Subject: Hand-held tape dispenser for carton sealing

Hello,

We supply packing materials to warehouses and mail-order firms. Our customers seal cartons by hand all day, and we want our own pistol-grip tape dispenser (a "tape gun") to sell with our tape. We expect to need 100,000 a year. The cost leaving the factory should be about €4.

It must take standard carton tape: 48 to 50.8 mm wide, on 76.2 mm (3 inch) cardboard cores, in rolls up to 140 mm across. Real cores vary, and some measure 77 mm inside. The packer changes rolls without tools, pushing the new one on from the side with up to 60 N. The roll must stay on in use.

In one pass the tool should lay the tape, press it down, cut it and smooth down the tail. The new end must stay ready for the next carton. Threading needs at least 10 mm of opening for the tape, at under 10 N of finger force.

Some tapes unwind too easily and others are stiff. The packer should be able to set the drag by hand, from almost free to at least 6 N of pull on a full roll. The setting must not wander as the roll turns.

Please allow for 50 N pressing the tool on the carton, 30 N when tearing the tape, and a careless 30 N push on whatever opens for threading.

Empty, it should weigh no more than 500 g and fit our shelf carton, which is 280 x 190 x 80 mm inside. The grip must take a hand 95 mm across the palm. Laid against a flat surface, the tool must not touch it with its cutting edge.

It will work indoors among cardboard dust, at 0 to 40 °C, and sometimes on damp loading docks. Rust in the first year would bring returns.

Regards,
Purchasing, packing supplies

The designer's answer:

**What the brief fixes**

Positions are from the middle of the platform above the grip: x to the rear, y up.

- Tape up to 50.8 mm wide sets a head 54 mm wide inside.
- The 60 N push of a new roll acts sideways, far above the hand. It decides the frame.
- Pressing (50 N) and tearing (30 N) act in the plane of the frame, where plates are stiff.
- The carton's 80 mm width decides where the roll's brake goes, and its 190 mm side where the roll goes.

**Where the roll sits, and what carries it**

| Choice | Alternative | Why it loses |
|---|---|---|
| One full side plate, with a short cheek plate at the head | Two full plates | The second plate weighs about 144 g against the cheek's 30 g. The tool would reach about 564 g, and the roll could not go on from the side |
| Roll above the grip | Roll behind the platform | A 140 mm roll's axis would be at least 70 mm behind the platform's end. The tool would be over 230 mm long |
| Brake sunk in the roll hub | Brake on the hub's face | The hub ends at 51 mm; seat, free spring, knob floor and bolt head add 30 mm, and screw heads behind the plate 5 mm: 86 mm |
| Fixed blade, reached by tipping the tool | Blade on a lever | It adds a pivot, a spring and a guard, against the cost aim |

The hub is at (37, 87). A full roll clears the platform's ribs by about 9 mm and the bent wiper by about 7 mm.

**The plate that takes the sideways push**

The push is 84 mm above the handle screws. The plate is about 88 mm wide there, or 73 mm less three holes. Average bending stress is 60 × 84 / (73 × 1.5² / 6) = 184 MPa. Ordinary DC01 may yield at 140 MPa. At 2 mm the average would be 104 MPa, before peaks at the screws, but that adds 48 g and leaves 2 g of the mass limit. I choose 1.5 mm S355, which yields at 355 MPa. Two nested embossed steps stiffen the panel, and a flat is left for the brake.

**Holding cores from 76.2 to 77 mm**

Rigid ribs sized for a tight core drop a loose one; sized for a loose core, they jam in a tight one. The hub therefore has three lobes with two kinds of rib. The side ribs measure 76.4 mm across. The middle ribs measure 77.2 mm and stand on 1 mm crowns that spring. Separate sprung fingers would grip a wider range, but they add pieces. A lip on each lobe stops the core in line with the roller.

**Drag that stays where it is set**

The knob's M6 bolt shortens a spring inside the hub.

- Rate: 81,500 × 1.8⁴ / (8 × 16.2³ × 3) = 8.4 N/mm, and 1 mm a turn.
- The spring goes from 22 mm free to 12 mm, giving 84 N. Solid length is about 9 mm.
- The hub rubs at mean radii of 11.5 and 13.8 mm. At an assumed friction of 0.25 the torque is 0.25 × 84 × 25.3 = 530 N mm, or 7.6 N on a 140 mm roll.

A spring bearing straight on the hub would let the hub wind the knob. A washer keyed on the spindle's hexagon sits between them.

**Laying, holding and cutting the tape**

The tape comes down behind the rubber roller, passes under it with its adhesive outward, and meets the carton at the front. The roller is about 40 mm across with its sleeve stretched on, and stands about 2 mm proud of the plates' front edges. It has 1 mm of end play.

A sprung gate holds the tape's end against the roller with three fingers 5 mm wide, so little adhesive is touched. It swings 20° and opens 12 mm. A 30 N push on its side tab twists the 14 mm neck: 3 × 30 × 34.5 / (14 × 1.2²) = 154 MPa in shear, before bending. Soft steel would take a set, so the gate is hardened C45.

The blade has 22 teeth over 52.8 mm. Tipping the tool brings them into the taut tape, and a clear flap behind them wipes the tail down. The bridge that carries both hangs on a cross rod, with a tab in each plate against turning. Tearing loads the tabs with 30 × 10.9 / 15.5 = 21 N in all.

**Materials and processes at 100,000 a year**

| Piece | Material | Process, and what it asks |
|---|---|---|
| Main plate | S355, 1.5 mm | Blanked from coil, embossed, powder coated; sloped steps, spindle seat masked |
| Cheek plate | DC01, 1.5 mm | The same; its loads lie in its plane |
| Handle | PP | Moulded; platform cored from both ends, grip through the foot |
| Soft grip | TPE | Second shot over the handle; ends at steps |
| Hub, bridge, cap | ABS | Moulded; draft, even walls |
| Knob | ABS | Moulded round the bolt |
| Roller cores (2) | PP | Moulded; one tool for both ends |
| Roller sleeve | Natural rubber | Extruded and cut; one section |
| Wiper | PC | Moulded in a polished tool |
| Blade | Stainless 420 | Stamped, hardened, then ground |
| Gate | C45 | Stamped and bent soft, hardened, plated |
| Spindle | C10C | Cold headed, tapped, plated, riveted |
| Cross rods (2) | 11SMnPb30 | Turned and tapped, plated |
| Spring seat | Stainless 304 | Stamped |
| Brake spring, gate spring | Spring steel | Coiled; zinc-flake coated, and plated |

Bought: stainless gate pin, nylon friction washer, M6 x 20 bolt, four M4 x 10 head screws, three 4.2 x 13 handle screws and two 2.9 x 13 blade screws.

**Order of assembly**

1. Rivet the spindle to the main plate.
2. Snap the cap into the overmoulded handle. Fit the gate spring, then the gate tipped up so that the spring is slack, and push in the pin.
3. Screw the handle to the plate, then both cross rods.
4. Screw blade and wiper to the bridge and slide it on its rod.
5. Press the gate down, which winds its spring, and slide on the roller.
6. Fit the cheek plate and its two screws.
7. Stack friction washer, hub, spring seat and spring, and screw in the knob.

**Check against the brief**

| Target | Verdict |
|---|---|
| Tape 48 to 50.8 mm, rolls to 140 mm | Met: 54 mm inside; roll clears by 7 mm or more |
| Cores 76.2 to 77 mm stay on | To be tested. Estimated hold on a 77 mm core is only 13 N; cores over 77.2 mm are not gripped. If rolls slip, the middle ribs must stand higher, on softer crowns so that tight cores still go on |
| Roll pushed on with 60 N | To be tested. A stiff 76.2 mm core may need all 60 N. Average plate stress is 184 MPa, but peaks at the screw heads may come near yield; they are to be worked out before release, and washers added if they do |
| Opening 10 mm, under 10 N | Force met, about 4 N. Opening met only as drawn: 12 mm under the roller, and 10.9 mm below the cheek plate's lower edge, where tape slides in sideways. A gate stopped about 0.5 mm early at its tail would use up the 0.9 mm to spare, so the tolerances of its bends and stop are to be worked out. An edge 2 mm lower would leave only about 9 mm: 9 + 2 × cos 20° = 10.9 mm. The edge ends about level with the roller's underside, so whether tape can slip out sideways is to be tested |
| Drag from almost free to 6 N, steady | Not shown: 0 to 7.6 N rests on the assumed friction of 0.25, and 6 N needs 0.2. Friction and steadiness to be tested; with less friction the spring must be stiffer |
| Lay, press, cut and wipe in one pass, new end ready | To be tested on cartons, with easy and stiff tapes |
| 50 N pressing, 30 N tearing | To be tested, chiefly at the grip's neck and the bridge |
| 30 N on the gate | To be tested; hardened for it. Stress with bending, and the hardness it asks, are to be worked out first |
| 500 g | Met: 450 g |
| 280 x 190 x 80 mm | Met: about 247 x 169 x 69 mm, hub lips and slack knob included |
| 95 mm palm | Met: 112 mm from platform to toe in front, about 100 mm at the rear |
| Edge clear of a flat surface | Met: teeth about 1.6 mm inside the plates' outline, and some 1.2 mm with all the play of blade and bridge taken up. A blade 1 mm longer in front would leave 0.2 mm, which moulding and stamping tolerances can use up. The price is that the tool tips slightly further to cut |
| No rust in a year | To be tested. Blackened or plain steel would rust on a damp dock, so the brake spring has a zinc-flake coat. The hub would rub such a coat off the spring seat, so seat and gate pin are stainless steel, at some cost; the drag is to be tested with this seat. The main plate's bare spindle seat needs sealing, and the handle and blade screws still need a finish named |
| Cardboard dust, 0 to 40 °C | Not shown. Brake and gate are to be tested in dust, and the handle at 0 °C, where PP turns brittle |
| €4 | Not costed; piece and assembly costs are to be added up. Served by coil-fed plates, a one-piece hub, paired rods and roller cores, and one head screw size |

Trade-offs I accept: the grip is up to about 43 mm from front to back, which is deep for small hands. The knob turns on past useful drag until its sleeve locks the hub. That holds easy-unwind tape for the cut, but a packer may do it by mistake.

design.py (build123d, millimetres) builds the pieces and their assembly, and ends with product, the parts list, where each made piece names the folder of its shop programs. Its other words: bodies: what moves as one, the first standing still; joins: how the copies of a body hold; joints: a tree, each at 0 in the pose drawn; holds_by: the pair that keeps a setting, or hand, or load; stops: copies that meet at the end of a range; springs: their two ends; order: each copy with the way it comes from, and how far; show: about six seconds of the product at work; stands: false if it is held, hung or bolted down; set: formed after fitting; comes_out: pulls right out; in_place: wound, tied or threaded where it sits; limbs: a latch, tab or flap that bends as part of its piece; yearly: how many are made in a year; spec: the ratings, loads, sizes and flows of such a product; turn: leaves its place by turning. Part 1 of 2:

FILE: design.py
"""Pistol-grip packing tape dispenser.

Side view: x to the rear and y up, from the middle of the platform; z across, from the main plate to the cheek.
"""
from functools import cache
from math import asin, atan, cos, degrees, hypot, pi, radians, sin, tan

from build123d import *


LIFT = 120  # platform above the foot's toe
HEAD_W = 54  # between the plates, for tape 48 to 50.8 wide
ROLLER_AT, SHROUD_AT, HUB_AT = (-64.5, 22), (-55, 61.5), (37, 87)
INSIDE_R = 0.6  # in the corners of mouldings
BASE = (Align.CENTER, Align.CENTER, Align.MIN)

# Plates; an outline is a list of (x, y, corner radius)
PLATE_T, SCREW_HOLE = 1.5, 4.5
HANDLE_HOLE, LOCATOR_HOLE = 4.8, 4.1  # with room for the powder coat
TAIL_HOLE = 6.7  # the spindle's seat is masked, so it is riveted on bare steel
SLOT_AT, SLOT_L, SLOT_H, SLOT_R = (-70.5, 49), 11, 3.6, 0.75
NOSE = [(-93.5, 54.5, 6), (-77.5, 4.5, 17)]
CHEEK = [*NOSE, (-63, 4.5, 2), (-61, 1.5, 3), (-45, 6.5, 11), (-44.5, 78.5, 10)]
MAIN = [*NOSE, (-54.5, 3.5, 5), (-41, -10, 8), (30.5, -10, 8), (66, 133, 22)]
PANELS = [[(-46, 10, 6), (29.5, 10, 5), (43.5, 68, 5), (18, 68, 17), (18, 100.5, 6), (-31.5, 76, 15), (-46, 59, 15)],
          [(-50, 27.5, 10), (20.5, 27.5, 22), (28, 59, 8), (0, 80, 12)]]  # their tops leave a flat seat for the friction washer
STEP, STEP_W, EMBOSS_R = 1, 2.5, 3
DROP_R, DROP_TIP_AT, DROP_TIP_R, DIMPLE_R, DROP_H = 14, (-58, 44), 3.5, 7.5, 1.2

# Handle
PLATFORM_L, PLATFORM_H, PLATFORM_W, PLATFORM_EDGE, WALL, DRAFT, BORE_DRAFT = 65, 16, 50, 0.5, 2, 0.6, 0.55
END_X = (PLATFORM_L - PLATFORM_H) / 2
RIBS, RIB_PITCH, RIB_W, RIB_H, RIB_L = 12, 4, 1.4, 0.9, 42
HANDLE_SCREWS, BOSS_D, PILOT_D, PILOT_L = ((-13, 3), (6.5, 3), (26, 3)), 8.4, 3.3, 12.5
LOCATOR_AT, LOCATOR_D = (16, -5), 3.6  # a stem that finds the handle's place on the main plate
NOTCH_W, POCKET_X, PIN_D, PIN_L, PIN_BORE, PIN_PLAY, PIN_LEAD = 22, -9, 4, 45, 4.2, 1, 1
CRADLE_R, CRADLE_SPAN, CRADLE_T = 3.9, 8.4, 1.6  # two ribs between the gate spring's legs seat its coil
MOUTH_L, MOUTH_H, POCKET_OUTSIDE = PLATFORM_L - 2 * WALL, PLATFORM_H - 2 * WALL, NOTCH_W / 2 + WALL + 0.5
CAP_T, CAP_DEPTH, CAP_PLAY, CAP_SKIRT, CAP_LEDGE = 1.8, 7, 0.1, 1.2, 0.3
HOOK_X, HOOK_Y, HOOK_W, HOOK_T, HOOK_LEAD, BARB = -3.5, 4.8, 4.4, 1.8, 3, 0.55  # the cap's two hooks
LUG_Z, LUG_ROOT = 8, 5.6  # the lugs in the platform that they catch behind
HOOK_L = PLATFORM_W / 2 - LUG_Z + 0.2
SECTION = [(0, 0), (0.07, 0.5), (0.2, 0.85), (0.42, 1), (0.68, 0.96), (0.83, 0.75), (0.94, 0.4), (1, 0)]  # share of length, of half width
SKIN_TOP, SKIN_STEP = -0.5, 5.5
SKIN = [(SKIN_TOP - k * SKIN_STEP, *row) for k, row in enumerate([  # front, rear, half width
    (-5, 31, 13.5), (-4.5, 32.5, 13), (-3.5, 34, 13), (-2, 35.5, 13), (0.5, 37.5, 13), (1, 39.5, 13), (0, 41, 13), (-1, 42.5, 13),
    (0.5, 44, 13), (3.5, 45, 13), (4, 46, 13), (3, 47, 13), (5.5, 47.5, 13), (8.5, 48.5, 13), (8.5, 49, 13), (7.5, 50, 13),
    (10, 51, 13), (12.5, 53.5, 13), (12.5, 56.5, 13.5), (11.5, 60, 14), (11.5, 63.5, 14.5), (11.5, 67, 15), (11.5, 70.5, 15.5), (11.5, 74, 16)])]
HOLLOW = [(-8.5, 1.8, 29.8, 8.6), (-122, 21, 54.5, 9.8)]  # y, front, rear, half width
FOOT_HOLLOW = [(-99, 14, 54, 11.4), (-122, 13.5, 68, 13.4)]
RAKE, FOOT_TOE, FOOT_TILT, FOOT_H, FOOT_EDGE, GRIP_TOP, NECK_BLEND = 11, (10.5, -120.5), 13.5, 9.5, 1.2, -16.5, 5
WINDOW_FRONT = [(13.5, -24), (15, -33), (15.5, -41), (17, -49), (17.5, -57.5), (20, -65), (21.5, -72), (21.5, -79.5), (25, -87), (26, -93), (25, -98.5)]
WINDOW_REAR = [(39.5, -95), (36.5, -80), (34.5, -65), (32, -49), (29, -36), (25.5, -24)]
GROOVES, GROOVE_AT, GROOVE_PITCH, GROOVE_W, GROOVE_DEPTH = 27, (29.5, -26.5), 2.5, 0.7, 0.5

# Hub and brake; heights along the hub are from its back
CORE_D, CORE_BITE, SPRUNG_BITE = 76.2, 0.2, 1  # 3 inch cardboard core; over the side ribs, over the middle ones
HUB_GAP, HUB_L, HUB_POSE, LOBE_R, LOBE_ANGLE, WAIST_R, LOBE_EDGE = 1, 50, 55, 37.5, 35, 20, 4
HUB_WALL, CROWN_T = 1.5, 1  # each lobe's crown is thin, and springs under its middle rib
LEAD_L, TIP_R, TIP_W, FACE_Z, FACE_EDGE = 10, 34, 3.5, 43, 0.8
RECESS_R, RECESS_EDGE, RECESS_Z, WELL_R, WELL_Z = 15.5, 2, 39, 13, 32
HUB_RIB_ANGLE, HUB_RIB_CREST, HUB_RIB_FLANK, RAMP_Z, LIP_R, LIP_T, LIP_W = 8, 0.8, 35, 28, 39.5, 1.2, 15
DRUM_R, DRUM_T, BRAKE_LAND, BRAKE_RELIEF = 14.5, 1.4, 2.5, 0.5  # the hub rubs only far from its axis
SPINDLE_D, STEP_D, BEARING_L, HUB_PLAY, WEB_T = 10, 11, 5, 0.2, 1.1  # the hub runs on a short land at each end
FLANGE_D, FLANGE_T, JOURNAL_L, SPINDLE_L, SPINDLE_AF = 16.5, 2.5, 32, 45, 8.5
TAIL_AF, RIVET_D, RIVET_H = 6.5, 10, 1.5
BRAKE_D, BRAKE_PITCH, BRAKE_TAP, BRAKE_DRILL = 6, 1, 18, 21  # M6
BRAKE_TURNS, BOLT_TURNS = 5, 11  # in until the knob clamps the hub, out of the thread
FRICTION_D, FRICTION_BORE, FRICTION_T, SEAT_D, SEAT_T, SEAT_AF = 30, 17, 3, 25, 1.5, 8.7
SPRING_D, SPRING_WIRE, SPRING_COILS, SPRING_FREE, SPRING_L = 18, 1.8, 3, 22, 17
KNOB_D, KNOB_L, KNOB_WALL, KNOB_FLOOR_Z, KNOB_EDGE, FLUTES, FLUTE_D, FLUTE_DEPTH = 25, 13.5, 2.5, 6.5, 1, 18, 3, 0.5
LOCK_D, LOCK_BORE, LOCK_L = 13.4, 10.6, SPRING_L - BRAKE_TURNS * BRAKE_PITCH  # the knob's sleeve inside the spring
BOLT_AF, BOLT_HEAD, BOLT_L = 10, 4, 20  # ISO 4017 M6
COLLAR_D, COLLAR_H = 15, 2.5  # the knob is moulded round the bolt's head and first threads
DRUM_Z = FRICTION_T - HUB_GAP
SEAT_Z = HUB_GAP + WELL_Z
SPRING_Z = SEAT_Z + SEAT_T
KNOB_Z = SPRING_Z + SPRING_L - KNOB_FLOOR_Z

# Head
ROLLER_D, ROLLER_L, ROLLER_CORE_D, ROLLER_BORE, ROLLER_PLAY, NAVE_L = 39, 52, 31, 8.25, 1, 6
ROLLER_BITE = 1.4  # the cores stretch the sleeve, which is drawn unstretched
SPRUE_X, SPRUE_WELL_R, SPRUE_WELL_DEPTH = 10, 2, 0.6  # a well in the core's end sinks the moulding gate's vestige
ROD_D, ROD_THREAD, ROD_PITCH, ROD_TAP, ROD_DRILL, ROD_CHAMFER = 8, 4, 0.7, 10, 13, 0.4  # M4
SHROUD_R, SHROUD_LIP, BRIDGE_WALL, SHELF_T, TAB_L, TAB_OUT = 8.5, 5, 2.5, 3.2, 10.6, 2
SHELF_X, APRON_Y, BRIDGE_Y, STUD_Y, STUD_D, STUD_PILOT, ROD_BORE = -88, 38.5, 43, 40, 6.2, 2.35, 8.3
SHELF_Y = SLOT_AT[1] + SHELF_T / 2
BLADE_SCREW_X, BLADE_SCREW_SPAN, BLADE_HOLE = -80, 30, 3.2
BLADE_T, BLADE_FRONT, BLADE_BACK, TEETH, TOOTH_PITCH, TOOTH_H, BEVEL = 0.5, 10.5, 11, 22, 2.4, 2, 15
WIPER_X, WIPER_W, WIPER_H, WIPER_T, WIPER_LEAN, BEAD_D, WIPER_FLEX = -70.5, 50, 69, 1.1, 13, 2, 17
WIPER_FOOT_L, WIPER_FOOT_T, WIPER_ROOT, WIPER_ROOT_T = 16, 2.5, 4, 2.2  # the flap thickens toward its foot

# Gate
GATE_T, GATE_R, GATE_W, GATE_RISE, GATE_OPEN = 1.2, 1.8, 52, 26, 20
GATE_SHIFT = (HEAD_W - PLATFORM_W) / 2  # the leaf is centred on the roller, its tongue on the platform
GATE_SHOULDER, THUMB_AT, THUMB_W, THUMB_L = 6.5, 14, 6.5, 10.5  # along the slope
GATE_DROP, GATE_KNEE, GATE_TAIL, TONGUE_W, EAR_R, EAR_SPAN, EAR_HOLE = 6.5, 6.5, 13.5, 14, 5, 21.2, 4.3
PADDLE_W, PADDLE_L = 20, 6.5  # the tail bears the spring's leg
FINGERS, FINGER_W, FINGER_PITCH, FINGER_L, LIP_L = 3, 5, 16, 10, 8  # only the fingers touch the adhesive
GATE_CLIMB = GATE_DROP + ROLLER_AT[1] - ROLLER_D / 2
GATE_SLOPE = (GATE_CLIMB - (2 * GATE_R + GATE_T) * (1 - cos(radians(GATE_RISE)))) / sin(radians(GATE_RISE))
GATE_STOP_Y = GATE_TAIL * sin(radians(GATE_OPEN)) - GATE_DROP * cos(radians(GATE_OPEN))
COIL_WIRE, COIL_R, COIL_TURNS, COIL_PITCH, COIL_LEG, COIL_PRELOAD = 1, 3.2, 10, 1.2, 12, 70
LOW_LEG, HIGH_LEG = (degrees(asin((reach - COIL_WIRE / 2) / hypot(COIL_R, COIL_LEG)) - atan(COIL_R / COIL_LEG))
                     for reach in (GATE_DROP, MOUTH_H / 2))  # the legs spread to the gate's tail and to the pocket's roof


def outline(corners):
    """A face with rounded corners."""
    with BuildSketch(mode=Mode.PRIVATE) as sketch:
        with BuildLine():
            Polyline([c[:2] for c in corners], close=True)
        make_face()
        for x, y, r in corners:
            if r:
                fillet(sketch.vertices().sort_by_distance((x, y, 0))[0], r)
    face = sketch.face()
    return face if face.normal_at().Z > 0 else -face


def relief(steps, height):
    """A die block with its face on z = 0, stepped at each (outline, level, rise)."""
    with BuildPart(mode=Mode.PRIVATE) as block:
        Box(320, 320, 20, align=(Align.CENTER, Align.CENTER, Align.MAX))
        for face, level, rise in steps:
            foot = Face(face.outer_wire().offset_2d(STEP_W / 2)).moved(Pos(Z=level))
            extrude(foot, height, dir=(0, 0, rise), taper=Vector(1, 0).get_angle(Vector(height, STEP_W)), mode=Mode.ADD if rise > 0 else Mode.SUBTRACT)
        fillet([e for e in block.edges() if e.bounding_box().size.Z < 0.01 and max(abs(e.center().X), abs(e.center().Y)) < 150], EMBOSS_R)
    return block.part


@cache
def main_relief():
    return relief([(outline(panel), -k * STEP, -1) for k, panel in enumerate(PANELS)], STEP)


@cache
def cheek_relief():
    axle, tip = Vector(ROLLER_AT), Vector(DROP_TIP_AT)
    along = (tip - axle).normalized()
    lean = (DROP_R - DROP_TIP_R) / (tip - axle).length
    left, right = (along * lean + along.rotate(Axis.Z, a) * (1 - lean ** 2) ** 0.5 for a in (90, -90))
    with BuildSketch(mode=Mode.PRIVATE) as drop:
        with BuildLine():
            wide = ThreePointArc(axle + left * DROP_R, axle - along * DROP_R, axle + right * DROP_R)
            narrow = ThreePointArc(tip + right * DROP_TIP_R, tip + along * DROP_TIP_R, tip + left * DROP_TIP_R)
            Line(wide @ 1, narrow @ 0)
            Line(narrow @ 1, wide @ 0)
        make_face()
    dimple = Face(Wire.make_circle(DIMPLE_R, Plane(axle)))
    return relief([(drop.face(), 0, 1), (dimple, DROP_H, -1)], DROP_H)


def plate(corners, form, holes, windows):
    """An embossed plate, its flat from z = -PLATE_T to 0."""
    with BuildPart() as part:
        extrude(outline(corners), 5, both=True)
        add(form, mode=Mode.INTERSECT)
        add(form.moved(Pos(Z=-PLATE_T)), mode=Mode.SUBTRACT)
        with BuildSketch():
            add([outline(window) for window in windows])
            for at, d in holes:
                with Locations(at):
                    Circle(d / 2)
        extrude(amount=5, both=True, mode=Mode.SUBTRACT)
    return part.part


def hexagon(across_flats, x=0, y=0):
    r = across_flats / 2 / cos(radians(30))
    return [(x + r * cos(radians(a)), y + r * sin(radians(a)), 0) for a in range(0, 360, 60)]


SLOT = [(SLOT_AT[0] + u * SLOT_L / 2, SLOT_AT[1] + v * SLOT_H / 2, SLOT_R) for u, v in ((-1, -1), (1, -1), (1, 1), (-1, 1))]
CHEEK_HOLES = [(ROLLER_AT, SCREW_HOLE), (SHROUD_AT, SCREW_HOLE)]
MAIN_HOLES = [*CHEEK_HOLES, (LOCATOR_AT, LOCATOR_HOLE), *((at, HANDLE_HOLE) for at in HANDLE_SCREWS)]
MAIN_WINDOWS = [SLOT, hexagon(TAIL_HOLE, *HUB_AT)]


def make_main_plate():
    return plate(MAIN, main_relief(), MAIN_HOLES, MAIN_WINDOWS)


def make_cheek_plate():
    return plate(CHEEK, cheek_relief(), CHEEK_HOLES, [SLOT])


def grip_body(rows):
    """A smooth solid through level sections; both halves lean in from the parting at z = 0."""
    wires = []
    for y, front, rear, half in rows:
        wires.append(Wire([Edge.make_spline([Vector(front + u * (rear - front), y, side * w * half) for u, w in SECTION],
                                            [Vector(1.2, 0, side * 7), Vector(1.5, 0, -side * 6)],
                                            parameters=list(range(len(SECTION))), scale=False) for side in (1, -1)]))
    return Solid.make_loft(wires)


def foot_plane(height):
    return Plane(FOOT_TOE, x_dir=(0, 0, 1), z_dir=Vector(0, 1).rotate(Axis.Z, FOOT_TILT)).offset(height)


@cache
def stem():
    """The hard grip under the soft one lies midway between skin and hollow, so that both walls follow the finger scallops."""
    rows = []
    for y, *outer in SKIN[2:-2]:
        share = (y - HOLLOW[0][0]) / (HOLLOW[1][0] - HOLLOW[0][0])
        inner = [top + share * (bottom - top) for top, bottom in zip(HOLLOW[0][1:], HOLLOW[1][1:])]
        rows.append((y, *((a + b) / 2 for a, b in zip(outer, inner))))
    return grip_body(rows).split(foot_plane(FOOT_H - WALL / 2))


@cache
def skin():
    return grip_body(SKIN).split(foot_plane(0))


@cache
def grip_zone():
    """Where the soft grip lies: from the neck to the foot, less a window on each side."""
    with BuildPart(mode=Mode.PRIVATE) as zone:
        with BuildSketch():
            with Locations((30, GRIP_TOP)):
                Rectangle(80, LIFT, align=(Align.CENTER, Align.MAX))
            with BuildLine():
                front, rear = Spline(WINDOW_FRONT), Spline(WINDOW_REAR)
                Line(front @ 1, rear @ 0)
                Line(rear @ 1, front @ 0)
            make_face(mode=Mode.SUBTRACT)
        extrude(amount=PLATFORM_W / 2, both=True)
        split(bisect_by=foot_plane(FOOT_H))
    return zone.part


@cache
def grooves():
    with BuildPart(mode=Mode.PRIVATE) as cutter:
        x, y = GROOVE_AT
        with Locations([(x + k * GROOVE_PITCH * tan(radians(RAKE)), y - k * GROOVE_PITCH) for k in range(GROOVES)]):
            Box(20, GROOVE_W, 30, align=(Align.MIN, Align.CENTER, Align.CENTER))
        add(skin().moved(Pos(X=-GROOVE_DEPTH)), mode=Mode.SUBTRACT)
    return cutter.part


@cache
def grip_hollow():
    return grip_body(HOLLOW).fuse(grip_body(FOOT_HOLLOW).split(foot_plane(FOOT_H - WALL), Keep.BOTTOM))


@cache
def gate_pocket():
    """The notch in the platform's nose, with a roof for the gate spring and two ribs that cradle its coil and stop the gate's tail."""
    with BuildPart(mode=Mode.PRIVATE) as pocket:
        with BuildSketch(Plane.YZ.offset(POCKET_X)):
            Rectangle(PLATFORM_H + 8, NOTCH_W)
        extrude(amount=-PLATFORM_L / 2, taper=-DRAFT)
        with BuildSketch(Plane.YZ.offset(POCKET_X)):
            with Locations((MOUTH_H / 2, 0)):
                Rectangle(10, NOTCH_W + 4, align=(Align.MIN, Align.CENTER))
            with Locations((GATE_STOP_Y - 0.02, 0)), GridLocations(0, CRADLE_SPAN, 1, 2):
                Rectangle(10, CRADLE_T, align=(Align.MIN, Align.CENTER))
        extrude(amount=-END_X - POCKET_X, taper=DRAFT, mode=Mode.SUBTRACT)
        with Locations((-END_X, 0)):
            Cylinder(CRADLE_R, NOTCH_W - WALL)
    return pocket.part


def lug_windows():
    """The way through the web by which the far core forms the back of each lug."""
    with BuildPart(mode=Mode.PRIVATE) as windows:
        with BuildSketch(Plane.XY.offset(LUG_Z)):
            with PolarLocations(0, 2), Locations((HOOK_X, LUG_ROOT)):
                Rectangle(HOOK_W + 0.6, 3, align=(Align.CENTER, Align.MAX))
        extrude(amount=-LUG_Z - PLATFORM_W / 2, taper=-BORE_DRAFT)
    return windows.part


def platform_rooms():
    """What is cored from both ends of the platform, round the walls of the gate pocket and the screw bosses.
    A web is left in the middle, and two lugs for the cap."""
    half = PLATFORM_W / 2
    with BuildPart(mode=Mode.PRIVATE) as rooms:
        with BuildSketch(Plane.XY.offset(half)):
            SlotOverall(MOUTH_L - 2 * CAP_LEDGE, MOUTH_H - 2 * CAP_LEDGE)
        extrude(amount=WALL / 2 - half, taper=DRAFT)
        with BuildSketch(Plane.XY.offset(POCKET_OUTSIDE)):
            with Locations((POCKET_X + WALL, 0)):
                Rectangle(PLATFORM_L, 2 * PLATFORM_H, align=(Align.MAX, Align.CENTER))
        extrude(amount=-NOTCH_W / 2 - WALL, taper=-DRAFT, mode=Mode.SUBTRACT)
        mirror(about=Plane.XY)
        with BuildSketch(Plane.XY.offset(half)):
            SlotOverall(MOUTH_L, MOUTH_H)
        extrude(amount=-CAP_DEPTH, taper=DRAFT)
        with PolarLocations(0, 2), Locations((HOOK_X, HOOK_Y, LUG_Z)):
            Box(HOOK_W, WALL, WALL, align=(Align.CENTER, Align.MIN, Align.MIN), mode=Mode.SUBTRACT)
        add(lug_windows())
        with BuildSketch(Plane.XY.offset(-half)):
            with Locations(*HANDLE_SCREWS):
                Circle(BOSS_D / 2)
        extrude(amount=half, taper=-DRAFT, mode=Mode.SUBTRACT)
    return rooms.part


@cache
def handle_outside():
    """Platform and grip as one solid, with the ribs that keep the tape from sticking."""
    spread = PLATFORM_W * tan(radians(DRAFT))
    with BuildPart(mode=Mode.PRIVATE) as part:
        with BuildSketch():
            SlotOverall(PLATFORM_L + spread, PLATFORM_H + spread)
        extrude(amount=PLATFORM_W / 2, taper=DRAFT)
        fillet(part.edges().group_by(Axis.Z)[-1], PLATFORM_EDGE)
        add(skin().split(Plane.XY))
        fillet(part.edges(Select.NEW).filter_by_position(Axis.Z, 1, PLATFORM_W), NECK_BLEND)
        fillet(part.faces().sort_by(Axis.Y)[0].edges().sort_by(Axis.Z)[-1], FOOT_EDGE)
        with BuildSketch():
            with Locations((0, PLATFORM_H / 2)), GridLocations(RIB_PITCH, 0, RIBS, 1):
                SlotOverall(2 * RIB_H + spread, RIB_W + spread / 2, rotation=90)
        extrude(amount=RIB_L / 2, taper=DRAFT)
        mirror(about=Plane.XY)
    return part.part


def make_handle():
    with BuildPart() as handle:
        add(handle_outside())
        add(grip_zone(), mode=Mode.SUBTRACT)
        add(stem())
        for room in (grip_hollow(), platform_rooms(), gate_pocket()):
            add(room, mode=Mode.SUBTRACT)
        with BuildSketch(Plane.XY.offset(-PLATFORM_W / 2 - PLATE_T)):
            with Locations(LOCATOR_AT):
                Circle(LOCATOR_D / 2)
        extrude(amount=PLATFORM_W / 2 + PLATE_T, taper=-DRAFT)
        with Locations((-END_X, 0)):
            Cylinder(PIN_BORE / 2, PLATFORM_W, mode=Mode.SUBTRACT)
        with Locations((-END_X, 0, -POCKET_OUTSIDE)):
            Cone(PIN_BORE / 2 + PIN_LEAD, PIN_BORE / 2 - 0.1, PIN_LEAD + 0.1, align=BASE, mode=Mode.SUBTRACT)
        for x, y in HANDLE_SCREWS:
            with BuildSketch(Plane.XY.offset(-PLATFORM_W / 2)):
                with Locations((x, y)):
                    Circle(PILOT_D / 2)
            extrude(amount=PILOT_L if x < POCKET_X else (PLATFORM_W - WALL) / 2, taper=BORE_DRAFT, mode=Mode.SUBTRACT)
    return handle.part


def make_soft_grip():
    with BuildPart() as grip:
        add(skin())
        add(grip_zone(), mode=Mode.INTERSECT)
        add(stem(), mode=Mode.SUBTRACT)
        add(grooves(), mode=Mode.SUBTRACT)
    return grip.part

def hook():
    """A leg that hangs from the cap, with a square barb past the lug's edge at y = 0."""
    with BuildPart(mode=Mode.PRIVATE) as part:
        with BuildSketch(Plane.XY.offset(-CAP_T)):
            with Locations((0, 0.1)):
                Rectangle(HOOK_W, HOOK_T, align=(Align.CENTER, Align.MAX))
        extrude(amount=CAP_T - HOOK_L - HOOK_LEAD, taper=DRAFT)
        with BuildSketch(Plane.YZ):
            Polygon((-BARB, -HOOK_L), (-BARB, -HOOK_L - HOOK_LEAD), (BARB, -HOOK_L - 0.5), (BARB, -HOOK_L), align=None)
        extrude(amount=HOOK_W / 2 - 0.3, both=True)
    return part.part

def make_cap():
    """Its face lies on z = 0 and its skirt seats in the platform; either way round, the hooks catch and a stud stops the gate pin."""
    with BuildPart() as cap:
        with BuildSketch():
            SlotOverall(MOUTH_L - CAP_PLAY, MOUTH_H - CAP_PLAY)
        extrude(amount=-CAP_DEPTH, taper=DRAFT)
        with BuildSketch(Plane.XY.offset(-CAP_DEPTH)):
            SlotOverall(MOUTH_L - 2 * CAP_SKIRT, MOUTH_H - 2 * CAP_SKIRT)
        extrude(amount=CAP_DEPTH - CAP_T, taper=1, mode=Mode.SUBTRACT)
        fillet(cap.edges().filter_by_position(Axis.Z, -CAP_T - 0.01, -CAP_T + 0.01), INSIDE_R)
        with BuildSketch(Plane.XY.offset(-CAP_T)):
            with GridLocations(2 * END_X, 0, 2, 1):
                Circle(CAP_SKIRT)
        extrude(amount=PIN_L + PIN_PLAY + CAP_T - PLATFORM_W, taper=2)
        with PolarLocations(0, 2), Locations((HOOK_X, HOOK_Y)):
            add(hook())
    return cap.part


def trefoil(inset):
    """The hub's outline; an inset one leaves the crowns CROWN_T thick at most."""
    lobe = LOBE_R + max(inset - CROWN_T, 0)
    with BuildSketch(mode=Mode.PRIVATE) as sketch:
        with BuildLine():
            for a in (0, 120, 240):
                start, tip, end, waist, after = (Vector(r, 0).rotate(Axis.Z, a + b) for r, b in (
                    (lobe, -LOBE_ANGLE / 2), (lobe, 0), (lobe, LOBE_ANGLE / 2), (WAIST_R, 60), (lobe, 120 - LOBE_ANGLE / 2)))
                ThreePointArc(start, tip, end)
                ThreePointArc(end, waist, after)
        make_face()
        fillet(sketch.vertices(), LOBE_EDGE)
        if inset:
            offset(amount=-inset)
    return sketch.face()


def hub_form(inset):
    """The three-lobed body with its lead-in, dished face and spring well; with an inset, the room inside it."""
    floor = WELL_Z - (inset + BRAKE_RELIEF if inset else 0)
    with BuildPart(mode=Mode.PRIVATE) as form:
        with BuildSketch(Plane.XZ) as section:
            with BuildLine():
                rim, face = (TIP_R - TIP_W + inset / 4, HUB_L - inset), (RECESS_R + inset, FACE_Z - inset)
                Polyline(face, (RECESS_R + inset - 0.3, RECESS_Z - inset), (WELL_R + inset + 0.2, RECESS_Z - inset),
                         (WELL_R + inset, floor), (0, floor), (0, 0), (2 * LOBE_R - TIP_R, 0),
                         (2 * LOBE_R - TIP_R - inset, HUB_L - 2 * LEAD_L), (TIP_R - inset / 2, HUB_L - inset), rim)
                TangentArc(face, rim, tangent=(1, 0))
            make_face()
            fillet(section.vertices().sort_by_distance((*face, 0))[0], RECESS_EDGE - inset)
        revolve(axis=Axis.Z)
        extrude(trefoil(inset), HUB_L, taper=DRAFT, mode=Mode.INTERSECT)
    return form.part


def hub_room():
    # hollow from the back, round a brake drum and a bearing sleeve with three webs between them
    sleeve, sleeve_z, web_z = STEP_D / 2 + HUB_WALL, DRUM_Z + 0.5, DRUM_Z + 1
    with BuildPart(mode=Mode.PRIVATE) as room:
        add(hub_form(HUB_WALL))
        with BuildSketch(Plane.XZ):
            Polygon((0, sleeve_z), (sleeve, sleeve_z), (sleeve + 0.3, WELL_Z), (0, WELL_Z), align=None)
            Polygon((DRUM_R - DRUM_T, DRUM_Z), (DRUM_R, DRUM_Z), (DRUM_R + 0.4, RECESS_Z), (DRUM_R - DRUM_T - 0.4, RECESS_Z), align=None)
        revolve(axis=Axis.Z, mode=Mode.SUBTRACT)
        with BuildSketch(Plane.XY.offset(web_z)):
            with PolarLocations((sleeve + WELL_R) / 2, 3, 60):
                Rectangle(DRUM_R - sleeve, WEB_T)
        extrude(amount=WELL_Z - web_z, taper=-DRAFT, mode=Mode.SUBTRACT)
    return room.part


def hub_rib(bite):
    """A ridge that bites into the core. Only its flanks have draft: its crest is level, then ramps down to a point."""
    crest, root = (CORE_D + bite) / 2, LOBE_R - CROWN_T
    with BuildPart(mode=Mode.PRIVATE) as rib:
        for z, top, half in ((0, crest, HUB_RIB_CREST / 2), (RAMP_Z, crest, HUB_RIB_CREST / 8), (HUB_L - LEAD_L, root + 0.3, HUB_RIB_CREST / 8)):
            with BuildSketch(Plane.XY.offset(z)):
                foot = half + (top - root) * tan(radians(HUB_RIB_FLANK))
                Polygon((root, -foot), (top, -half), (top, half), (root, foot), align=None)
        loft(ruled=True)
    return rib.part


def make_hub():
    back, front, floor = (STEP_D + HUB_PLAY) / 2, (SPINDLE_D + HUB_PLAY) / 2, WELL_Z - BRAKE_RELIEF
    draft = (DRUM_Z + BEARING_L) * tan(radians(DRAFT))
    with BuildPart() as hub:
        add(hub_form(0))
        seams = hub.edges().filter_by(Plane.XZ)
        fillet([e for e in hub.edges() - seams if e.bounding_box().max.Z > FACE_Z + 0.1], FACE_EDGE)
        for angle, bite in ((-HUB_RIB_ANGLE, CORE_BITE), (0, SPRUNG_BITE), (HUB_RIB_ANGLE, CORE_BITE)):
            with PolarLocations(0, 3, angle):
                add(hub_rib(bite))
        with BuildSketch():
            with PolarLocations(LOBE_R, 3):
                Rectangle(2 * (LIP_R - LOBE_R) + 1, LIP_W)
            Circle(LIP_R, mode=Mode.INTERSECT)
        extrude(amount=LIP_T)
        add(hub_room(), mode=Mode.SUBTRACT)
        with BuildSketch(Plane.XZ):
            Polygon((0, 0), (back + draft, 0), (back, DRUM_Z + BEARING_L), (front + draft, floor - BEARING_L), (front, floor),
                    (WELL_R - BRAKE_LAND - BRAKE_RELIEF, floor), (WELL_R - BRAKE_LAND, WELL_Z), (0, WELL_Z), align=None)
        revolve(axis=Axis.Z, mode=Mode.SUBTRACT)
    return hub.part


def tapped(d, pitch, tap, drill):
    """A tapped blind hole with the drill's point, down from z = 0."""
    core = (d - pitch) / 2
    with BuildPart(mode=Mode.PRIVATE) as hole:
        with BuildSketch(Plane.XZ):
            Polygon((0, 0), (0, -drill - core / tan(radians(59))), (core, -drill), (core, -tap), (d / 2, -tap), (d / 2, 0), align=None)
        revolve(axis=Axis.Z)
    return hole.part


def make_spindle(riveted=True):
    """Its flange stands on z = 0. One hexagon keys it in the main plate, the other keys the spring seat."""
    tail = outline(hexagon(TAIL_AF))  # riveting swells it to fill the hole; it is drawn unswollen
    with BuildPart() as spindle:
        for d, height in ((FLANGE_D, FLANGE_T), (STEP_D, FRICTION_T + BEARING_L), (SPINDLE_D, JOURNAL_L)):
            Cylinder(d / 2, height, align=BASE)
        extrude(outline(hexagon(SPINDLE_AF)), SPINDLE_L)
        extrude(tail, -PLATE_T if riveted else -PLATE_T - RIVET_H * pi * RIVET_D ** 2 / 4 / tail.area)
        if riveted:
            with Locations((0, 0, -PLATE_T - RIVET_H)):
                Cylinder(RIVET_D / 2, RIVET_H, align=BASE)
        with Locations((0, 0, SPINDLE_L)):
            add(tapped(BRAKE_D, BRAKE_PITCH, BRAKE_TAP, BRAKE_DRILL), mode=Mode.SUBTRACT)
    return spindle.part


def tube(outside, bore, length):
    with BuildPart() as part:
        Cylinder(outside / 2, length, align=BASE)
        Cylinder(bore / 2, length, align=BASE, mode=Mode.SUBTRACT)
    return part.part


def make_friction_washer():
    return tube(FRICTION_D, FRICTION_BORE, FRICTION_T)


def make_brake_spring():
    return tube(SPRING_D, SPRING_D - 2 * SPRING_WIRE, SPRING_L)


def make_spring_seat():
    with BuildPart() as seat:
        with BuildSketch():
            Circle(SEAT_D / 2)
            RegularPolygon(SEAT_AF / 2, 6, major_radius=False, mode=Mode.SUBTRACT)
        extrude(amount=SEAT_T)
    return seat.part


def make_knob():
    """A fluted cup. Screwed right home, its sleeve lands on the spring seat and locks the hub."""
    floor_top, inside, outside = KNOB_FLOOR_Z + KNOB_WALL, KNOB_D / 2 - KNOB_WALL, KNOB_D / 2
    with BuildPart() as knob:
        with BuildSketch() as rim:
            Circle(outside)
            with PolarLocations((KNOB_D + FLUTE_D) / 2 - FLUTE_DEPTH, FLUTES):
                Circle(FLUTE_D / 2, mode=Mode.SUBTRACT)
            fillet(rim.vertices(), 1)
        with BuildSketch(Plane.XY.offset(KNOB_L)):
            add(rim.sketch.scale(0.98))
        loft(ruled=True)
        with BuildSketch(Plane.XZ) as rooms:
            Polygon((0, 0), (inside, 0), (inside - 0.2, KNOB_FLOOR_Z), (0, KNOB_FLOOR_Z), align=None)
            Polygon((0, floor_top + COLLAR_H), (COLLAR_D / 2, floor_top + COLLAR_H), (COLLAR_D / 2 + 0.1, floor_top),
                    (inside - 0.4, floor_top), (inside - 0.2, KNOB_L - 0.5), (inside + 0.3, KNOB_L), (0, KNOB_L), align=None)
            fillet([v for v in rooms.vertices() if v.X > 0 and KNOB_FLOOR_Z - 0.1 < v.Y < floor_top + 0.1], INSIDE_R)
            Polygon((outside, KNOB_L - 2 * KNOB_EDGE), (outside, KNOB_L), (outside - KNOB_EDGE, KNOB_L), align=None)
        revolve(axis=Axis.Z, mode=Mode.SUBTRACT)
        with BuildSketch(Plane.XY.offset(KNOB_FLOOR_Z - LOCK_L)):
            Circle(LOCK_D / 2)
            Circle(LOCK_BORE / 2, mode=Mode.SUBTRACT)
        extrude(amount=LOCK_L, taper=-DRAFT)
        with BuildSketch(Plane.XY.offset(floor_top)):
            RegularPolygon(BOLT_AF / 2, 6, major_radius=False)
        extrude(amount=COLLAR_H, mode=Mode.SUBTRACT)
        Cylinder(BRAKE_D / 2, KNOB_L, align=BASE, mode=Mode.SUBTRACT)
    return knob.part


def make_bolt():
    with BuildPart() as bolt:
        with BuildSketch():
            RegularPolygon(BOLT_AF / 2, 6, major_radius=False)
        extrude(amount=BOLT_HEAD)
        Cone(BOLT_AF / 2 + BOLT_HEAD * 1.25, BOLT_AF / 2, BOLT_HEAD, align=BASE, mode=Mode.INTERSECT)
        with Locations((0, 0, BOLT_HEAD)):
            Cone(BOLT_AF * 0.38, BOLT_AF * 0.46, 0.8, mode=Mode.SUBTRACT)
        Cylinder(BRAKE_D / 2, BOLT_L, align=(Align.CENTER, Align.CENTER, Align.MAX))
    return bolt.part


def make_screw(d, length, head, high, point):
    """A pan head screw with a cross recess."""
    with BuildPart() as screw:
        with BuildSketch(Plane.XZ):
            with BuildLine():
                Polyline((0, high), (0, -length), (max(d / 2 - point, 0.1 * d), -length), (d / 2, point - length), (d / 2, 0), (head / 2, 0), (head / 2, 0.35 * high))
                TangentArc((0, high), (head / 2, 0.35 * high), tangent=(1, 0))
            make_face()
        revolve(axis=Axis.Z)
        for plane in (Plane.XZ, Plane.YZ):
            with BuildSketch(plane):
                Polygon((-0.6 * d, high), (-0.15 * d, 0.3 * high), (0.15 * d, 0.3 * high), (0.6 * d, high), align=None)
            extrude(amount=0.11 * d, both=True, mode=Mode.SUBTRACT)
    return screw.part


def make_cross_rod():
    with BuildPart() as rod:
        Cylinder(ROD_D / 2, HEAD_W, align=BASE)
        chamfer(rod.edges().filter_by(GeomType.CIRCLE), ROD_CHAMFER)
        with Locations(Pos(Z=HEAD_W), Rot(X=180)):
            add(tapped(ROD_THREAD, ROD_PITCH, ROD_TAP, ROD_DRILL), mode=Mode.SUBTRACT)
    return rod.part


def make_roller_core():
    """One of two cups that are pressed into the sleeve until they meet; the nave stands a little proud of its end, at z = 0."""
    r, bore, proud, long = (ROLLER_CORE_D + ROLLER_BITE) / 2, ROLLER_BORE / 2, (HEAD_W - ROLLER_PLAY - ROLLER_L) / 2, ROLLER_L / 2
    with BuildPart() as core:
        with BuildSketch(Plane.XZ) as section:
            Polygon((bore, -proud), (bore + WALL, -proud), (bore + WALL + proud, 0), (r, 0), (r - 0.25, long - 2), (r - 0.9, long),
                    (r - WALL + 0.1, long), (r - WALL - 0.15, WALL), (bore + WALL, WALL),
                    (bore + WALL - 0.3, NAVE_L), (bore + 0.06, NAVE_L), align=None)
            fillet(section.vertices().filter_by_position(Axis.Y, WALL - 0.1, WALL + 0.1), INSIDE_R)
        revolve(axis=Axis.Z)
        # a pad behind the sprue's well keeps the wall even
        for z, radius, mode in ((WALL, SPRUE_WELL_R + WALL / 3, Mode.ADD), (0, SPRUE_WELL_R, Mode.SUBTRACT)):
            with Locations((SPRUE_X, 0, z)):
                Cone(radius, radius - SPRUE_WELL_DEPTH, SPRUE_WELL_DEPTH, align=BASE, mode=mode)
            fillet(core.edges(Select.LAST).filter_by(GeomType.CIRCLE), INSIDE_R)
    return core.part


def make_roller_sleeve():
    return tube(ROLLER_D, ROLLER_CORE_D, ROLLER_L)


def make_bridge():
    """Shroud, blade shelf and tape apron in one, with a tab through each plate; z = 0 lies midway."""
    (x, y), inner, under = SHROUD_AT, SHROUD_R - BRIDGE_WALL, SHELF_Y - SHELF_T
    front, half = x - SHROUD_R, HEAD_W / 2
    with BuildPart() as bridge:
        with BuildSketch() as section:
            with Locations(SHROUD_AT):
                Circle(SHROUD_R)
            Polygon((front, y), (front - 0.2, SHELF_Y), (SHELF_X, SHELF_Y), (SHELF_X + 0.2, APRON_Y), (SHELF_X + 2, APRON_Y),
                    (SHELF_X + 2.2, under), (front, under), (front + 0.2, BRIDGE_Y), (x - inner - 0.4, BRIDGE_Y), (x - inner, y), align=None)
            fillet([v for v in section.vertices() if under - 0.1 < v.Y < SHELF_Y + 0.1 and v.X > SHELF_X + 1], INSIDE_R)
        extrude(amount=half, both=True)
        with BuildPart(mode=Mode.SUBTRACT):
            with BuildSketch():
                with BuildLine():
                    ThreePointArc((x - inner, y), (x, y + inner), (x + inner, y))
                    Polyline((x + inner, y), (x + inner + 0.1, y - SHROUD_LIP), (x + SHROUD_R, y - SHROUD_LIP),
                             (x + SHROUD_R, BRIDGE_Y), (x - inner - 0.4, BRIDGE_Y), (x - inner, y))
                make_face()
            extrude(amount=half, both=True)
            with BuildSketch(Plane.XZ.offset(-BRIDGE_Y)):
                Rectangle(200, HEAD_W - 2 * BRIDGE_WALL + 1)
            extrude(amount=BRIDGE_Y - y - SHROUD_R, taper=1, mode=Mode.INTERSECT)
        with BuildSketch():
            with Locations(SLOT_AT):
                RectangleRounded(TAB_L, SHELF_T, SLOT_R - 0.2)
        extrude(amount=half + TAB_OUT, both=True)
        with Locations(SHROUD_AT):
            Cylinder(ROD_BORE / 2, HEAD_W, mode=Mode.SUBTRACT)
        with BuildSketch(Plane.XZ.offset(-under)):
            with Locations((BLADE_SCREW_X, 0)), GridLocations(0, BLADE_SCREW_SPAN, 1, 2):
                Circle(STUD_D / 2)
        extrude(amount=under - STUD_Y, taper=1)
        with BuildSketch(Plane.XZ.offset(-SHELF_Y)):
            with Locations((BLADE_SCREW_X, 0)), GridLocations(0, BLADE_SCREW_SPAN, 1, 2):
                Circle(STUD_PILOT / 2)
        extrude(amount=SHELF_Y - STUD_Y, taper=BORE_DRAFT, mode=Mode.SUBTRACT)
    return bridge.part


def blade_outline():
    """Teeth toward -x, the screws on x = 0."""
    half = TEETH * TOOTH_PITCH / 2
    teeth = [(-BLADE_FRONT, half - k * TOOTH_PITCH / 2, 0) if k % 2 else (TOOTH_H - BLADE_FRONT, half - k * TOOTH_PITCH / 2, 0.25) for k in range(2 * TEETH + 1)]
    return [*teeth, (BLADE_BACK, -half, 1), (BLADE_BACK, half, 1)]


def make_blade():
    with BuildPart() as blade:
        extrude(outline(blade_outline()), BLADE_T)
        split(bisect_by=Plane((-BLADE_FRONT, 0, 0), z_dir=Vector(0, 0, -1).rotate(Axis.Y, -BEVEL)))
        with GridLocations(0, BLADE_SCREW_SPAN, 1, 2):
            Cylinder(BLADE_HOLE / 2, BLADE_T, align=BASE, mode=Mode.SUBTRACT)
    return blade.part


def make_wiper():
    """The flap stands on the origin and leans back; its foot clamps the blade."""
    with BuildPart() as wiper:
        with BuildSketch():
            with Locations(Rot(Z=-WIPER_LEAN)):
                Polygon((-WIPER_ROOT_T / 2, -1), (WIPER_ROOT_T / 2, -1), (WIPER_T / 2, WIPER_H), (-WIPER_T / 2, WIPER_H), align=None)
                with Locations((0, WIPER_H)):
                    Circle(BEAD_D / 2)
            with Locations(Pos(BLADE_SCREW_X - WIPER_X, WIPER_FOOT_T) * Rot(Z=DRAFT)), Locations((WIPER_X - BLADE_SCREW_X, 0)):
                Rectangle(WIPER_FOOT_L, 2 * WIPER_FOOT_T, align=(Align.MAX, Align.MAX))
            split(bisect_by=Plane.XZ, keep=Keep.BOTTOM)
        extrude(amount=WIPER_W / 2, both=True)
        fillet(wiper.edges().filter_by(Axis.Z).sort_by_distance((-0.5, WIPER_FOOT_T + 0.2, 0))[0], 1.5)
        with Locations(Plane.XZ), Locations((BLADE_SCREW_X - WIPER_X, 0)), GridLocations(0, BLADE_SCREW_SPAN, 1, 2):
            Cylinder(BLADE_HOLE / 2, 3 * WIPER_FOOT_T, mode=Mode.SUBTRACT)
    return wiper.part


NECK, FAR_EDGE, NEAR_EDGE = TONGUE_W / 2, GATE_W / 2 - GATE_SHIFT, GATE_W / 2 + GATE_SHIFT
THUMB = NEAR_EDGE + THUMB_L
GATE_LEAF = [(-GATE_SLOPE, -NEAR_EDGE, 0), (-THUMB_AT - THUMB_W / 2, -NEAR_EDGE, 1), (-THUMB_AT - THUMB_W / 2, -THUMB, 1),
             (-THUMB_AT + THUMB_W / 2, -THUMB, 1), (-THUMB_AT + THUMB_W / 2, -NEAR_EDGE, 1), (-GATE_SHOULDER, -NEAR_EDGE, 1),
             (-GATE_SHOULDER, -NECK, 4), (0, -NECK, 0), (0, NECK, 0), (-GATE_SHOULDER, NECK, 4),
             (-GATE_SHOULDER, FAR_EDGE, 1), (-GATE_SLOPE, FAR_EDGE, 0)]
EAR_ROOT, PADDLE_X = EAR_SPAN / 2 - GATE_T - GATE_R, GATE_TAIL - PADDLE_L
GATE_TONGUE = [(-GATE_KNEE, NECK, 0), (-EAR_R, NECK, 0.5), (-EAR_R, EAR_ROOT, 0), (EAR_R, EAR_ROOT, 0), (EAR_R, NECK, 0.5),
               (PADDLE_X, NECK, 0.5), (PADDLE_X, PADDLE_W / 2, 0), (GATE_TAIL, PADDLE_W / 2, 0)]  # one side
GATE_LIP = [(0, FAR_EDGE, 0), (-LIP_L, FAR_EDGE, 1),
            *((-LIP_L - out * FINGER_L, ((FINGERS - 1) / 2 - k) * FINGER_PITCH + side * FINGER_W / 2 - GATE_SHIFT, 1.5)
              for k in range(FINGERS) for out, side in ((0, 1), (1, 1), (1, -1), (0, -1))),
            (-LIP_L, -NEAR_EDGE, 1), (0, -NEAR_EDGE, 0)]


def make_gate():
    """A tongue on z = 0 with two ears for the pin, a sloping leaf with the thumb tab, and fingers under the roller."""
    knee = Axis((-GATE_KNEE, 0, GATE_T + GATE_R), (0, 1, 0))
    leaf = Plane(Pos(knee.position) * Rot(Y=GATE_RISE) * Pos(Z=-GATE_T - GATE_R))
    knuckle = Axis(leaf.from_local_coords((-GATE_SLOPE, 0, -GATE_R)), (0, 1, 0))
    pin_z = GATE_T + GATE_DROP
    with BuildPart() as gate:
        with BuildSketch(Plane.YZ):
            with Locations((0, 2 * pin_z)):
                RectangleRounded(EAR_SPAN, 4 * pin_z, GATE_R + GATE_T)
                RectangleRounded(EAR_SPAN - 2 * GATE_T, 4 * pin_z - 2 * GATE_T, GATE_R, mode=Mode.SUBTRACT)
        extrude(amount=EAR_R, both=True)
        with BuildSketch(Plane.XZ):
            with Locations((0, pin_z)):
                Circle(EAR_R)
                Rectangle(2 * EAR_R, pin_z, align=(Align.CENTER, Align.MAX))
                Circle(EAR_HOLE / 2, mode=Mode.SUBTRACT)
        extrude(amount=EAR_SPAN, both=True, mode=Mode.INTERSECT)
        extrude(outline(GATE_TONGUE + [(x, -y, r) for x, y, r in GATE_TONGUE[::-1]]), GATE_T)
        revolve(gate.faces().sort_by(Axis.X)[0], knee, GATE_RISE)
        extrude(leaf * outline(GATE_LEAF), GATE_T)
        revolve(gate.faces().sort_by(Axis.X)[0], knuckle.reverse(), GATE_RISE)
        extrude(Pos(knuckle.position) * Pos(Z=GATE_R) * outline(GATE_LIP), GATE_T)
    return gate.part


COIL_ANGLE = 360 * COIL_TURNS + 180 - LOW_LEG - HIGH_LEG
COIL_L = COIL_PITCH * COIL_ANGLE / 360


def gate_spring_path():
    """From the tip of the upper leg, round the pin, to the tip of the lower one."""
    coil = Edge.make_helix(COIL_PITCH, COIL_L, COIL_R).moved(Location((0, 0, -COIL_L / 2), (0, 0, 90 + HIGH_LEG)))
    upper, lower = (Vector(COIL_LEG, 0).rotate(Axis.Z, a) for a in (HIGH_LEG, -LOW_LEG))
    return [Edge.make_line(coil @ 0 + upper, coil @ 0), coil, Edge.make_line(coil @ 1, coil @ 1 + lower)]

def make_gate_spring():
    path = Wire(gate_spring_path())
    with BuildPart() as spring:
        with BuildSketch(Plane(path @ 0, z_dir=path % 0)):
            Circle(COIL_WIRE / 2)
        sweep(path=path)
    return spring.part


def make_gate_pin():
    with BuildPart() as pin:
        Cylinder(PIN_D / 2, PIN_L, align=BASE)
        chamfer(pin.edges().filter_by(GeomType.CIRCLE), 0.4)
    return pin.part


SIDE = Location((0, 0, LIFT), (90, 0, 0))  # stands the side view up
MID, HEAD_MID, BLADE_TOP = PLATFORM_W / 2, HEAD_W / 2, SHELF_Y + BLADE_T


def place(x, y, z):
    return SIDE * Pos(x, y, z)

def point(x, y, z):
    return list(place(x, y, z).position)


if __name__ == "__main__":
    rod, roller_core, head_screw = make_cross_rod(), make_roller_core(), make_screw(ROD_THREAD, 10, 8, 3.1, 0.5)
    handle_screw, blade_screw = make_screw(4.2, 13, 8, 3.5, 3.4), make_screw(2.9, 13, 5.5, 2.4, 2.3)
    assembly = Compound(children=[
        SIDE * make_main_plate(),  # Main plate-1
        place(0, 0, HEAD_W + PLATE_T) * make_cheek_plate(),  # Cheek plate-1
        place(0, 0, MID) * make_handle(),  # Handle-1
        place(0, 0, MID) * make_soft_grip(),  # Soft grip-1
        place(0, 0, PLATFORM_W) * make_cap(),  # Cap-1
        *[place(*at, -PLATE_T) * Rot(X=180) * handle_screw for at in HANDLE_SCREWS],  # Handle screw
        place(*HUB_AT, 0) * make_spindle(),  # Spindle-1
        place(*HUB_AT, 0) * make_friction_washer(),  # Friction washer-1
        place(*HUB_AT, HUB_GAP) * Rot(Z=HUB_POSE) * make_hub(),  # Hub-1
        place(*HUB_AT, SEAT_Z) * make_spring_seat(),  # Spring seat-1
        place(*HUB_AT, SPRING_Z) * make_brake_spring(),  # Brake spring-1
        place(*HUB_AT, KNOB_Z) * Rot(Z=30) * make_knob(),  # Knob-1
        place(*HUB_AT, KNOB_Z + KNOB_FLOOR_Z + KNOB_WALL) * Rot(Z=30) * make_bolt(),  # Brake bolt-1
        *[place(*at, 0) * rod for at in (ROLLER_AT, SHROUD_AT)],  # Cross rod
        *[place(*at, -PLATE_T) * Rot(X=180) * head_screw for at in (ROLLER_AT, SHROUD_AT)],  # Head screw
        *[place(*at, HEAD_W + PLATE_T) * Rot(Z=30) * head_screw for at in (ROLLER_AT, SHROUD_AT)],  # Head screw
        *[place(*ROLLER_AT, HEAD_MID) * Rot(X=a) * Pos(Z=-ROLLER_L / 2) * roller_core for a in (0, 180)],  # Roller core
        place(*ROLLER_AT, HEAD_MID - ROLLER_L / 2) * make_roller_sleeve(),  # Roller sleeve-1
        place(0, 0, HEAD_MID) * make_bridge(),  # Bridge-1
        place(BLADE_SCREW_X, SHELF_Y, HEAD_MID) * Rot(X=-90) * make_blade(),  # Blade-1
        place(WIPER_X, BLADE_TOP, HEAD_MID) * make_wiper(),  # Wiper-1
        *[place(BLADE_SCREW_X, BLADE_TOP + WIPER_FOOT_T, HEAD_MID + side * BLADE_SCREW_SPAN / 2) * Rot(X=-90) * blade_screw for side in (-1, 1)],  # Blade screw
        place(-END_X, -GATE_DROP - GATE_T, MID) * Rot(X=-90) * make_gate(),  # Gate-1
        place(-END_X, 0, MID) * make_gate_spring(),  # Gate spring-1
        place(-END_X, 0, PIN_PLAY / 2) * make_gate_pin(),  # Gate pin-1
    ])

RED, BLACK = "#c8221c", "#1a1a1a plastic"
ACROSS, BEHIND, ABOVE, AHEAD = [0, -1, 0], [0, 1, 0], [0, 0, 1], [-1, 0, 0]
product = {
    "name": "Packing tape dispenser",
    "yearly": 100000,
    "pieces": {
        "Main plate": {"folder": "main_plate", "material": "structural steel S355", "finish": f"{RED} paint"},  # both plates are powder coated
        "Cheek plate": {"folder": "cheek_plate", "material": "steel DC01", "finish": f"{RED} paint"},
        "Handle": {"folder": "handle", "material": "PP", "finish": BLACK},
        "Soft grip": {"folder": "soft_grip", "material": "TPE", "finish": "#d2352b plastic"},
        "Cap": {"folder": "cap", "material": "ABS", "finish": "#cc2a2a plastic"},
        "Spindle": {"folder": "spindle", "material": "cold-heading steel C10C", "finish": "zinc steel", "set": True},
        "Hub": {"folder": "hub", "material": "ABS", "finish": BLACK},
        "Spring seat": {"folder": "spring_seat", "material": "stainless steel 304", "finish": "stainless steel"},
        "Brake spring": {"folder": "brake_spring", "material": "spring steel", "finish": "zinc steel"},  # zinc-flake coated
        "Knob": {"folder": "knob", "material": "ABS", "finish": "#b01c1e plastic"},
        "Cross rod": {"folder": "cross_rod", "material": "free-cutting steel 11SMnPb30", "finish": "zinc steel"},
        "Roller core": {"folder": "roller_core", "material": "PP", "finish": BLACK},
        "Roller sleeve": {"folder": "roller_sleeve", "material": "rubber NR", "finish": "black rubber"},
        "Bridge": {"folder": "bridge", "material": "ABS", "finish": BLACK},
        "Blade": {"folder": "blade", "material": "stainless steel 420", "finish": "stainless steel"},
        "Wiper": {"folder": "wiper", "material": "PC", "finish": "clear"},
        "Gate": {"folder": "gate", "material": "steel C45", "finish": "nickel"},
        "Gate spring": {"folder": "gate_spring", "material": "spring steel", "finish": "zinc steel"},
        "Gate pin": {"bought": f"ISO2338 {PIN_D}x{PIN_L}", "finish": "stainless steel"},
        "Friction washer": {"bought": "NYLON M16"},
        "Brake bolt": {"bought": f"ISO4017 M{BRAKE_D}x{BOLT_L}", "finish": "zinc steel"},
        "Head screw": {"bought": "ISO7045 M4x10", "finish": "zinc steel"},  # with a locking patch on the thread
        "Handle screw": {"bought": "TAPPING 4.2x13"},
        "Blade screw": {"bought": "TAPPING 2.9x13"},
    },
    "bodies": {"frame": ["Main plate-1"], "hub": ["Hub-1"], "knob": ["Knob-1", "Brake bolt-1"],
               "roller": ["Roller core-1", "Roller core-2", "Roller sleeve-1"], "gate": ["Gate-1"]},
    "joins": [["Spindle-1", "Main plate-1", "stake"], ["Soft grip-1", "Handle-1", "overmould"],
              ["Cap-1", "Handle-1", "snap"], ["Knob-1", "Brake bolt-1", "overmould"],
              ["Roller core-1", "Roller sleeve-1", "press"], ["Roller core-2", "Roller sleeve-1", "press"]],
    "joints": [
        {"name": "unwind", "type": "hinge", "on": "frame", "moves": "hub", "at": point(*HUB_AT, WELL_Z / 2), "axis": ACROSS,
         "holds_by": ["Friction washer-1", "Hub-1"]},  # the spring seat rubs on the hub as well
        {"name": "brake", "type": "screw", "on": "frame", "moves": "knob", "at": point(*HUB_AT, KNOB_Z), "axis": BEHIND,
         "pitch": BRAKE_PITCH, "range": [-360 * BOLT_TURNS, 360 * BRAKE_TURNS], "comes_out": True,
         "holds_by": ["Brake spring-1", "Knob-1"]},  # the loaded thread holds as well
        {"name": "press", "type": "hinge", "on": "frame", "moves": "roller", "at": point(*ROLLER_AT, HEAD_MID), "axis": BEHIND},
        {"name": "gate", "type": "hinge", "on": "frame", "moves": "gate", "at": point(-END_X, 0, MID), "axis": ACROSS, "range": [0, GATE_OPEN]},
    ],
    "limbs": [{"name": "wipe", "of": "Wiper-1", "box": [[-2, WIPER_ROOT, -HEAD_MID], [WIPER_H / 3, WIPER_H + 2, HEAD_MID]],
               "at": point(WIPER_X + 1, BLADE_TOP + WIPER_ROOT, HEAD_MID), "axis": BEHIND, "range": [0, WIPER_FLEX]}],
    "stops": [{"joint": "gate", "at": 0, "between": ["Gate-1", "Roller sleeve-1"]},
              {"joint": "gate", "at": GATE_OPEN, "between": ["Gate-1", "Handle-1"]},
              {"joint": "brake", "at": 360 * BRAKE_TURNS, "between": ["Knob-1", "Spring seat-1"]}],
    "springs": [
        {"copy": "Brake spring-1", "from": ["frame", point(*HUB_AT, SPRING_Z)], "to": ["knob", point(*HUB_AT, SPRING_Z + SPRING_L)]},
        {"copy": "Gate spring-1", "from": ["frame", point(*(gate_spring_path()[0] @ 0 + (-END_X, 0, MID)))],
         "to": ["gate", point(*(gate_spring_path()[2] @ 1 + (-END_X, 0, MID)))]},
    ],
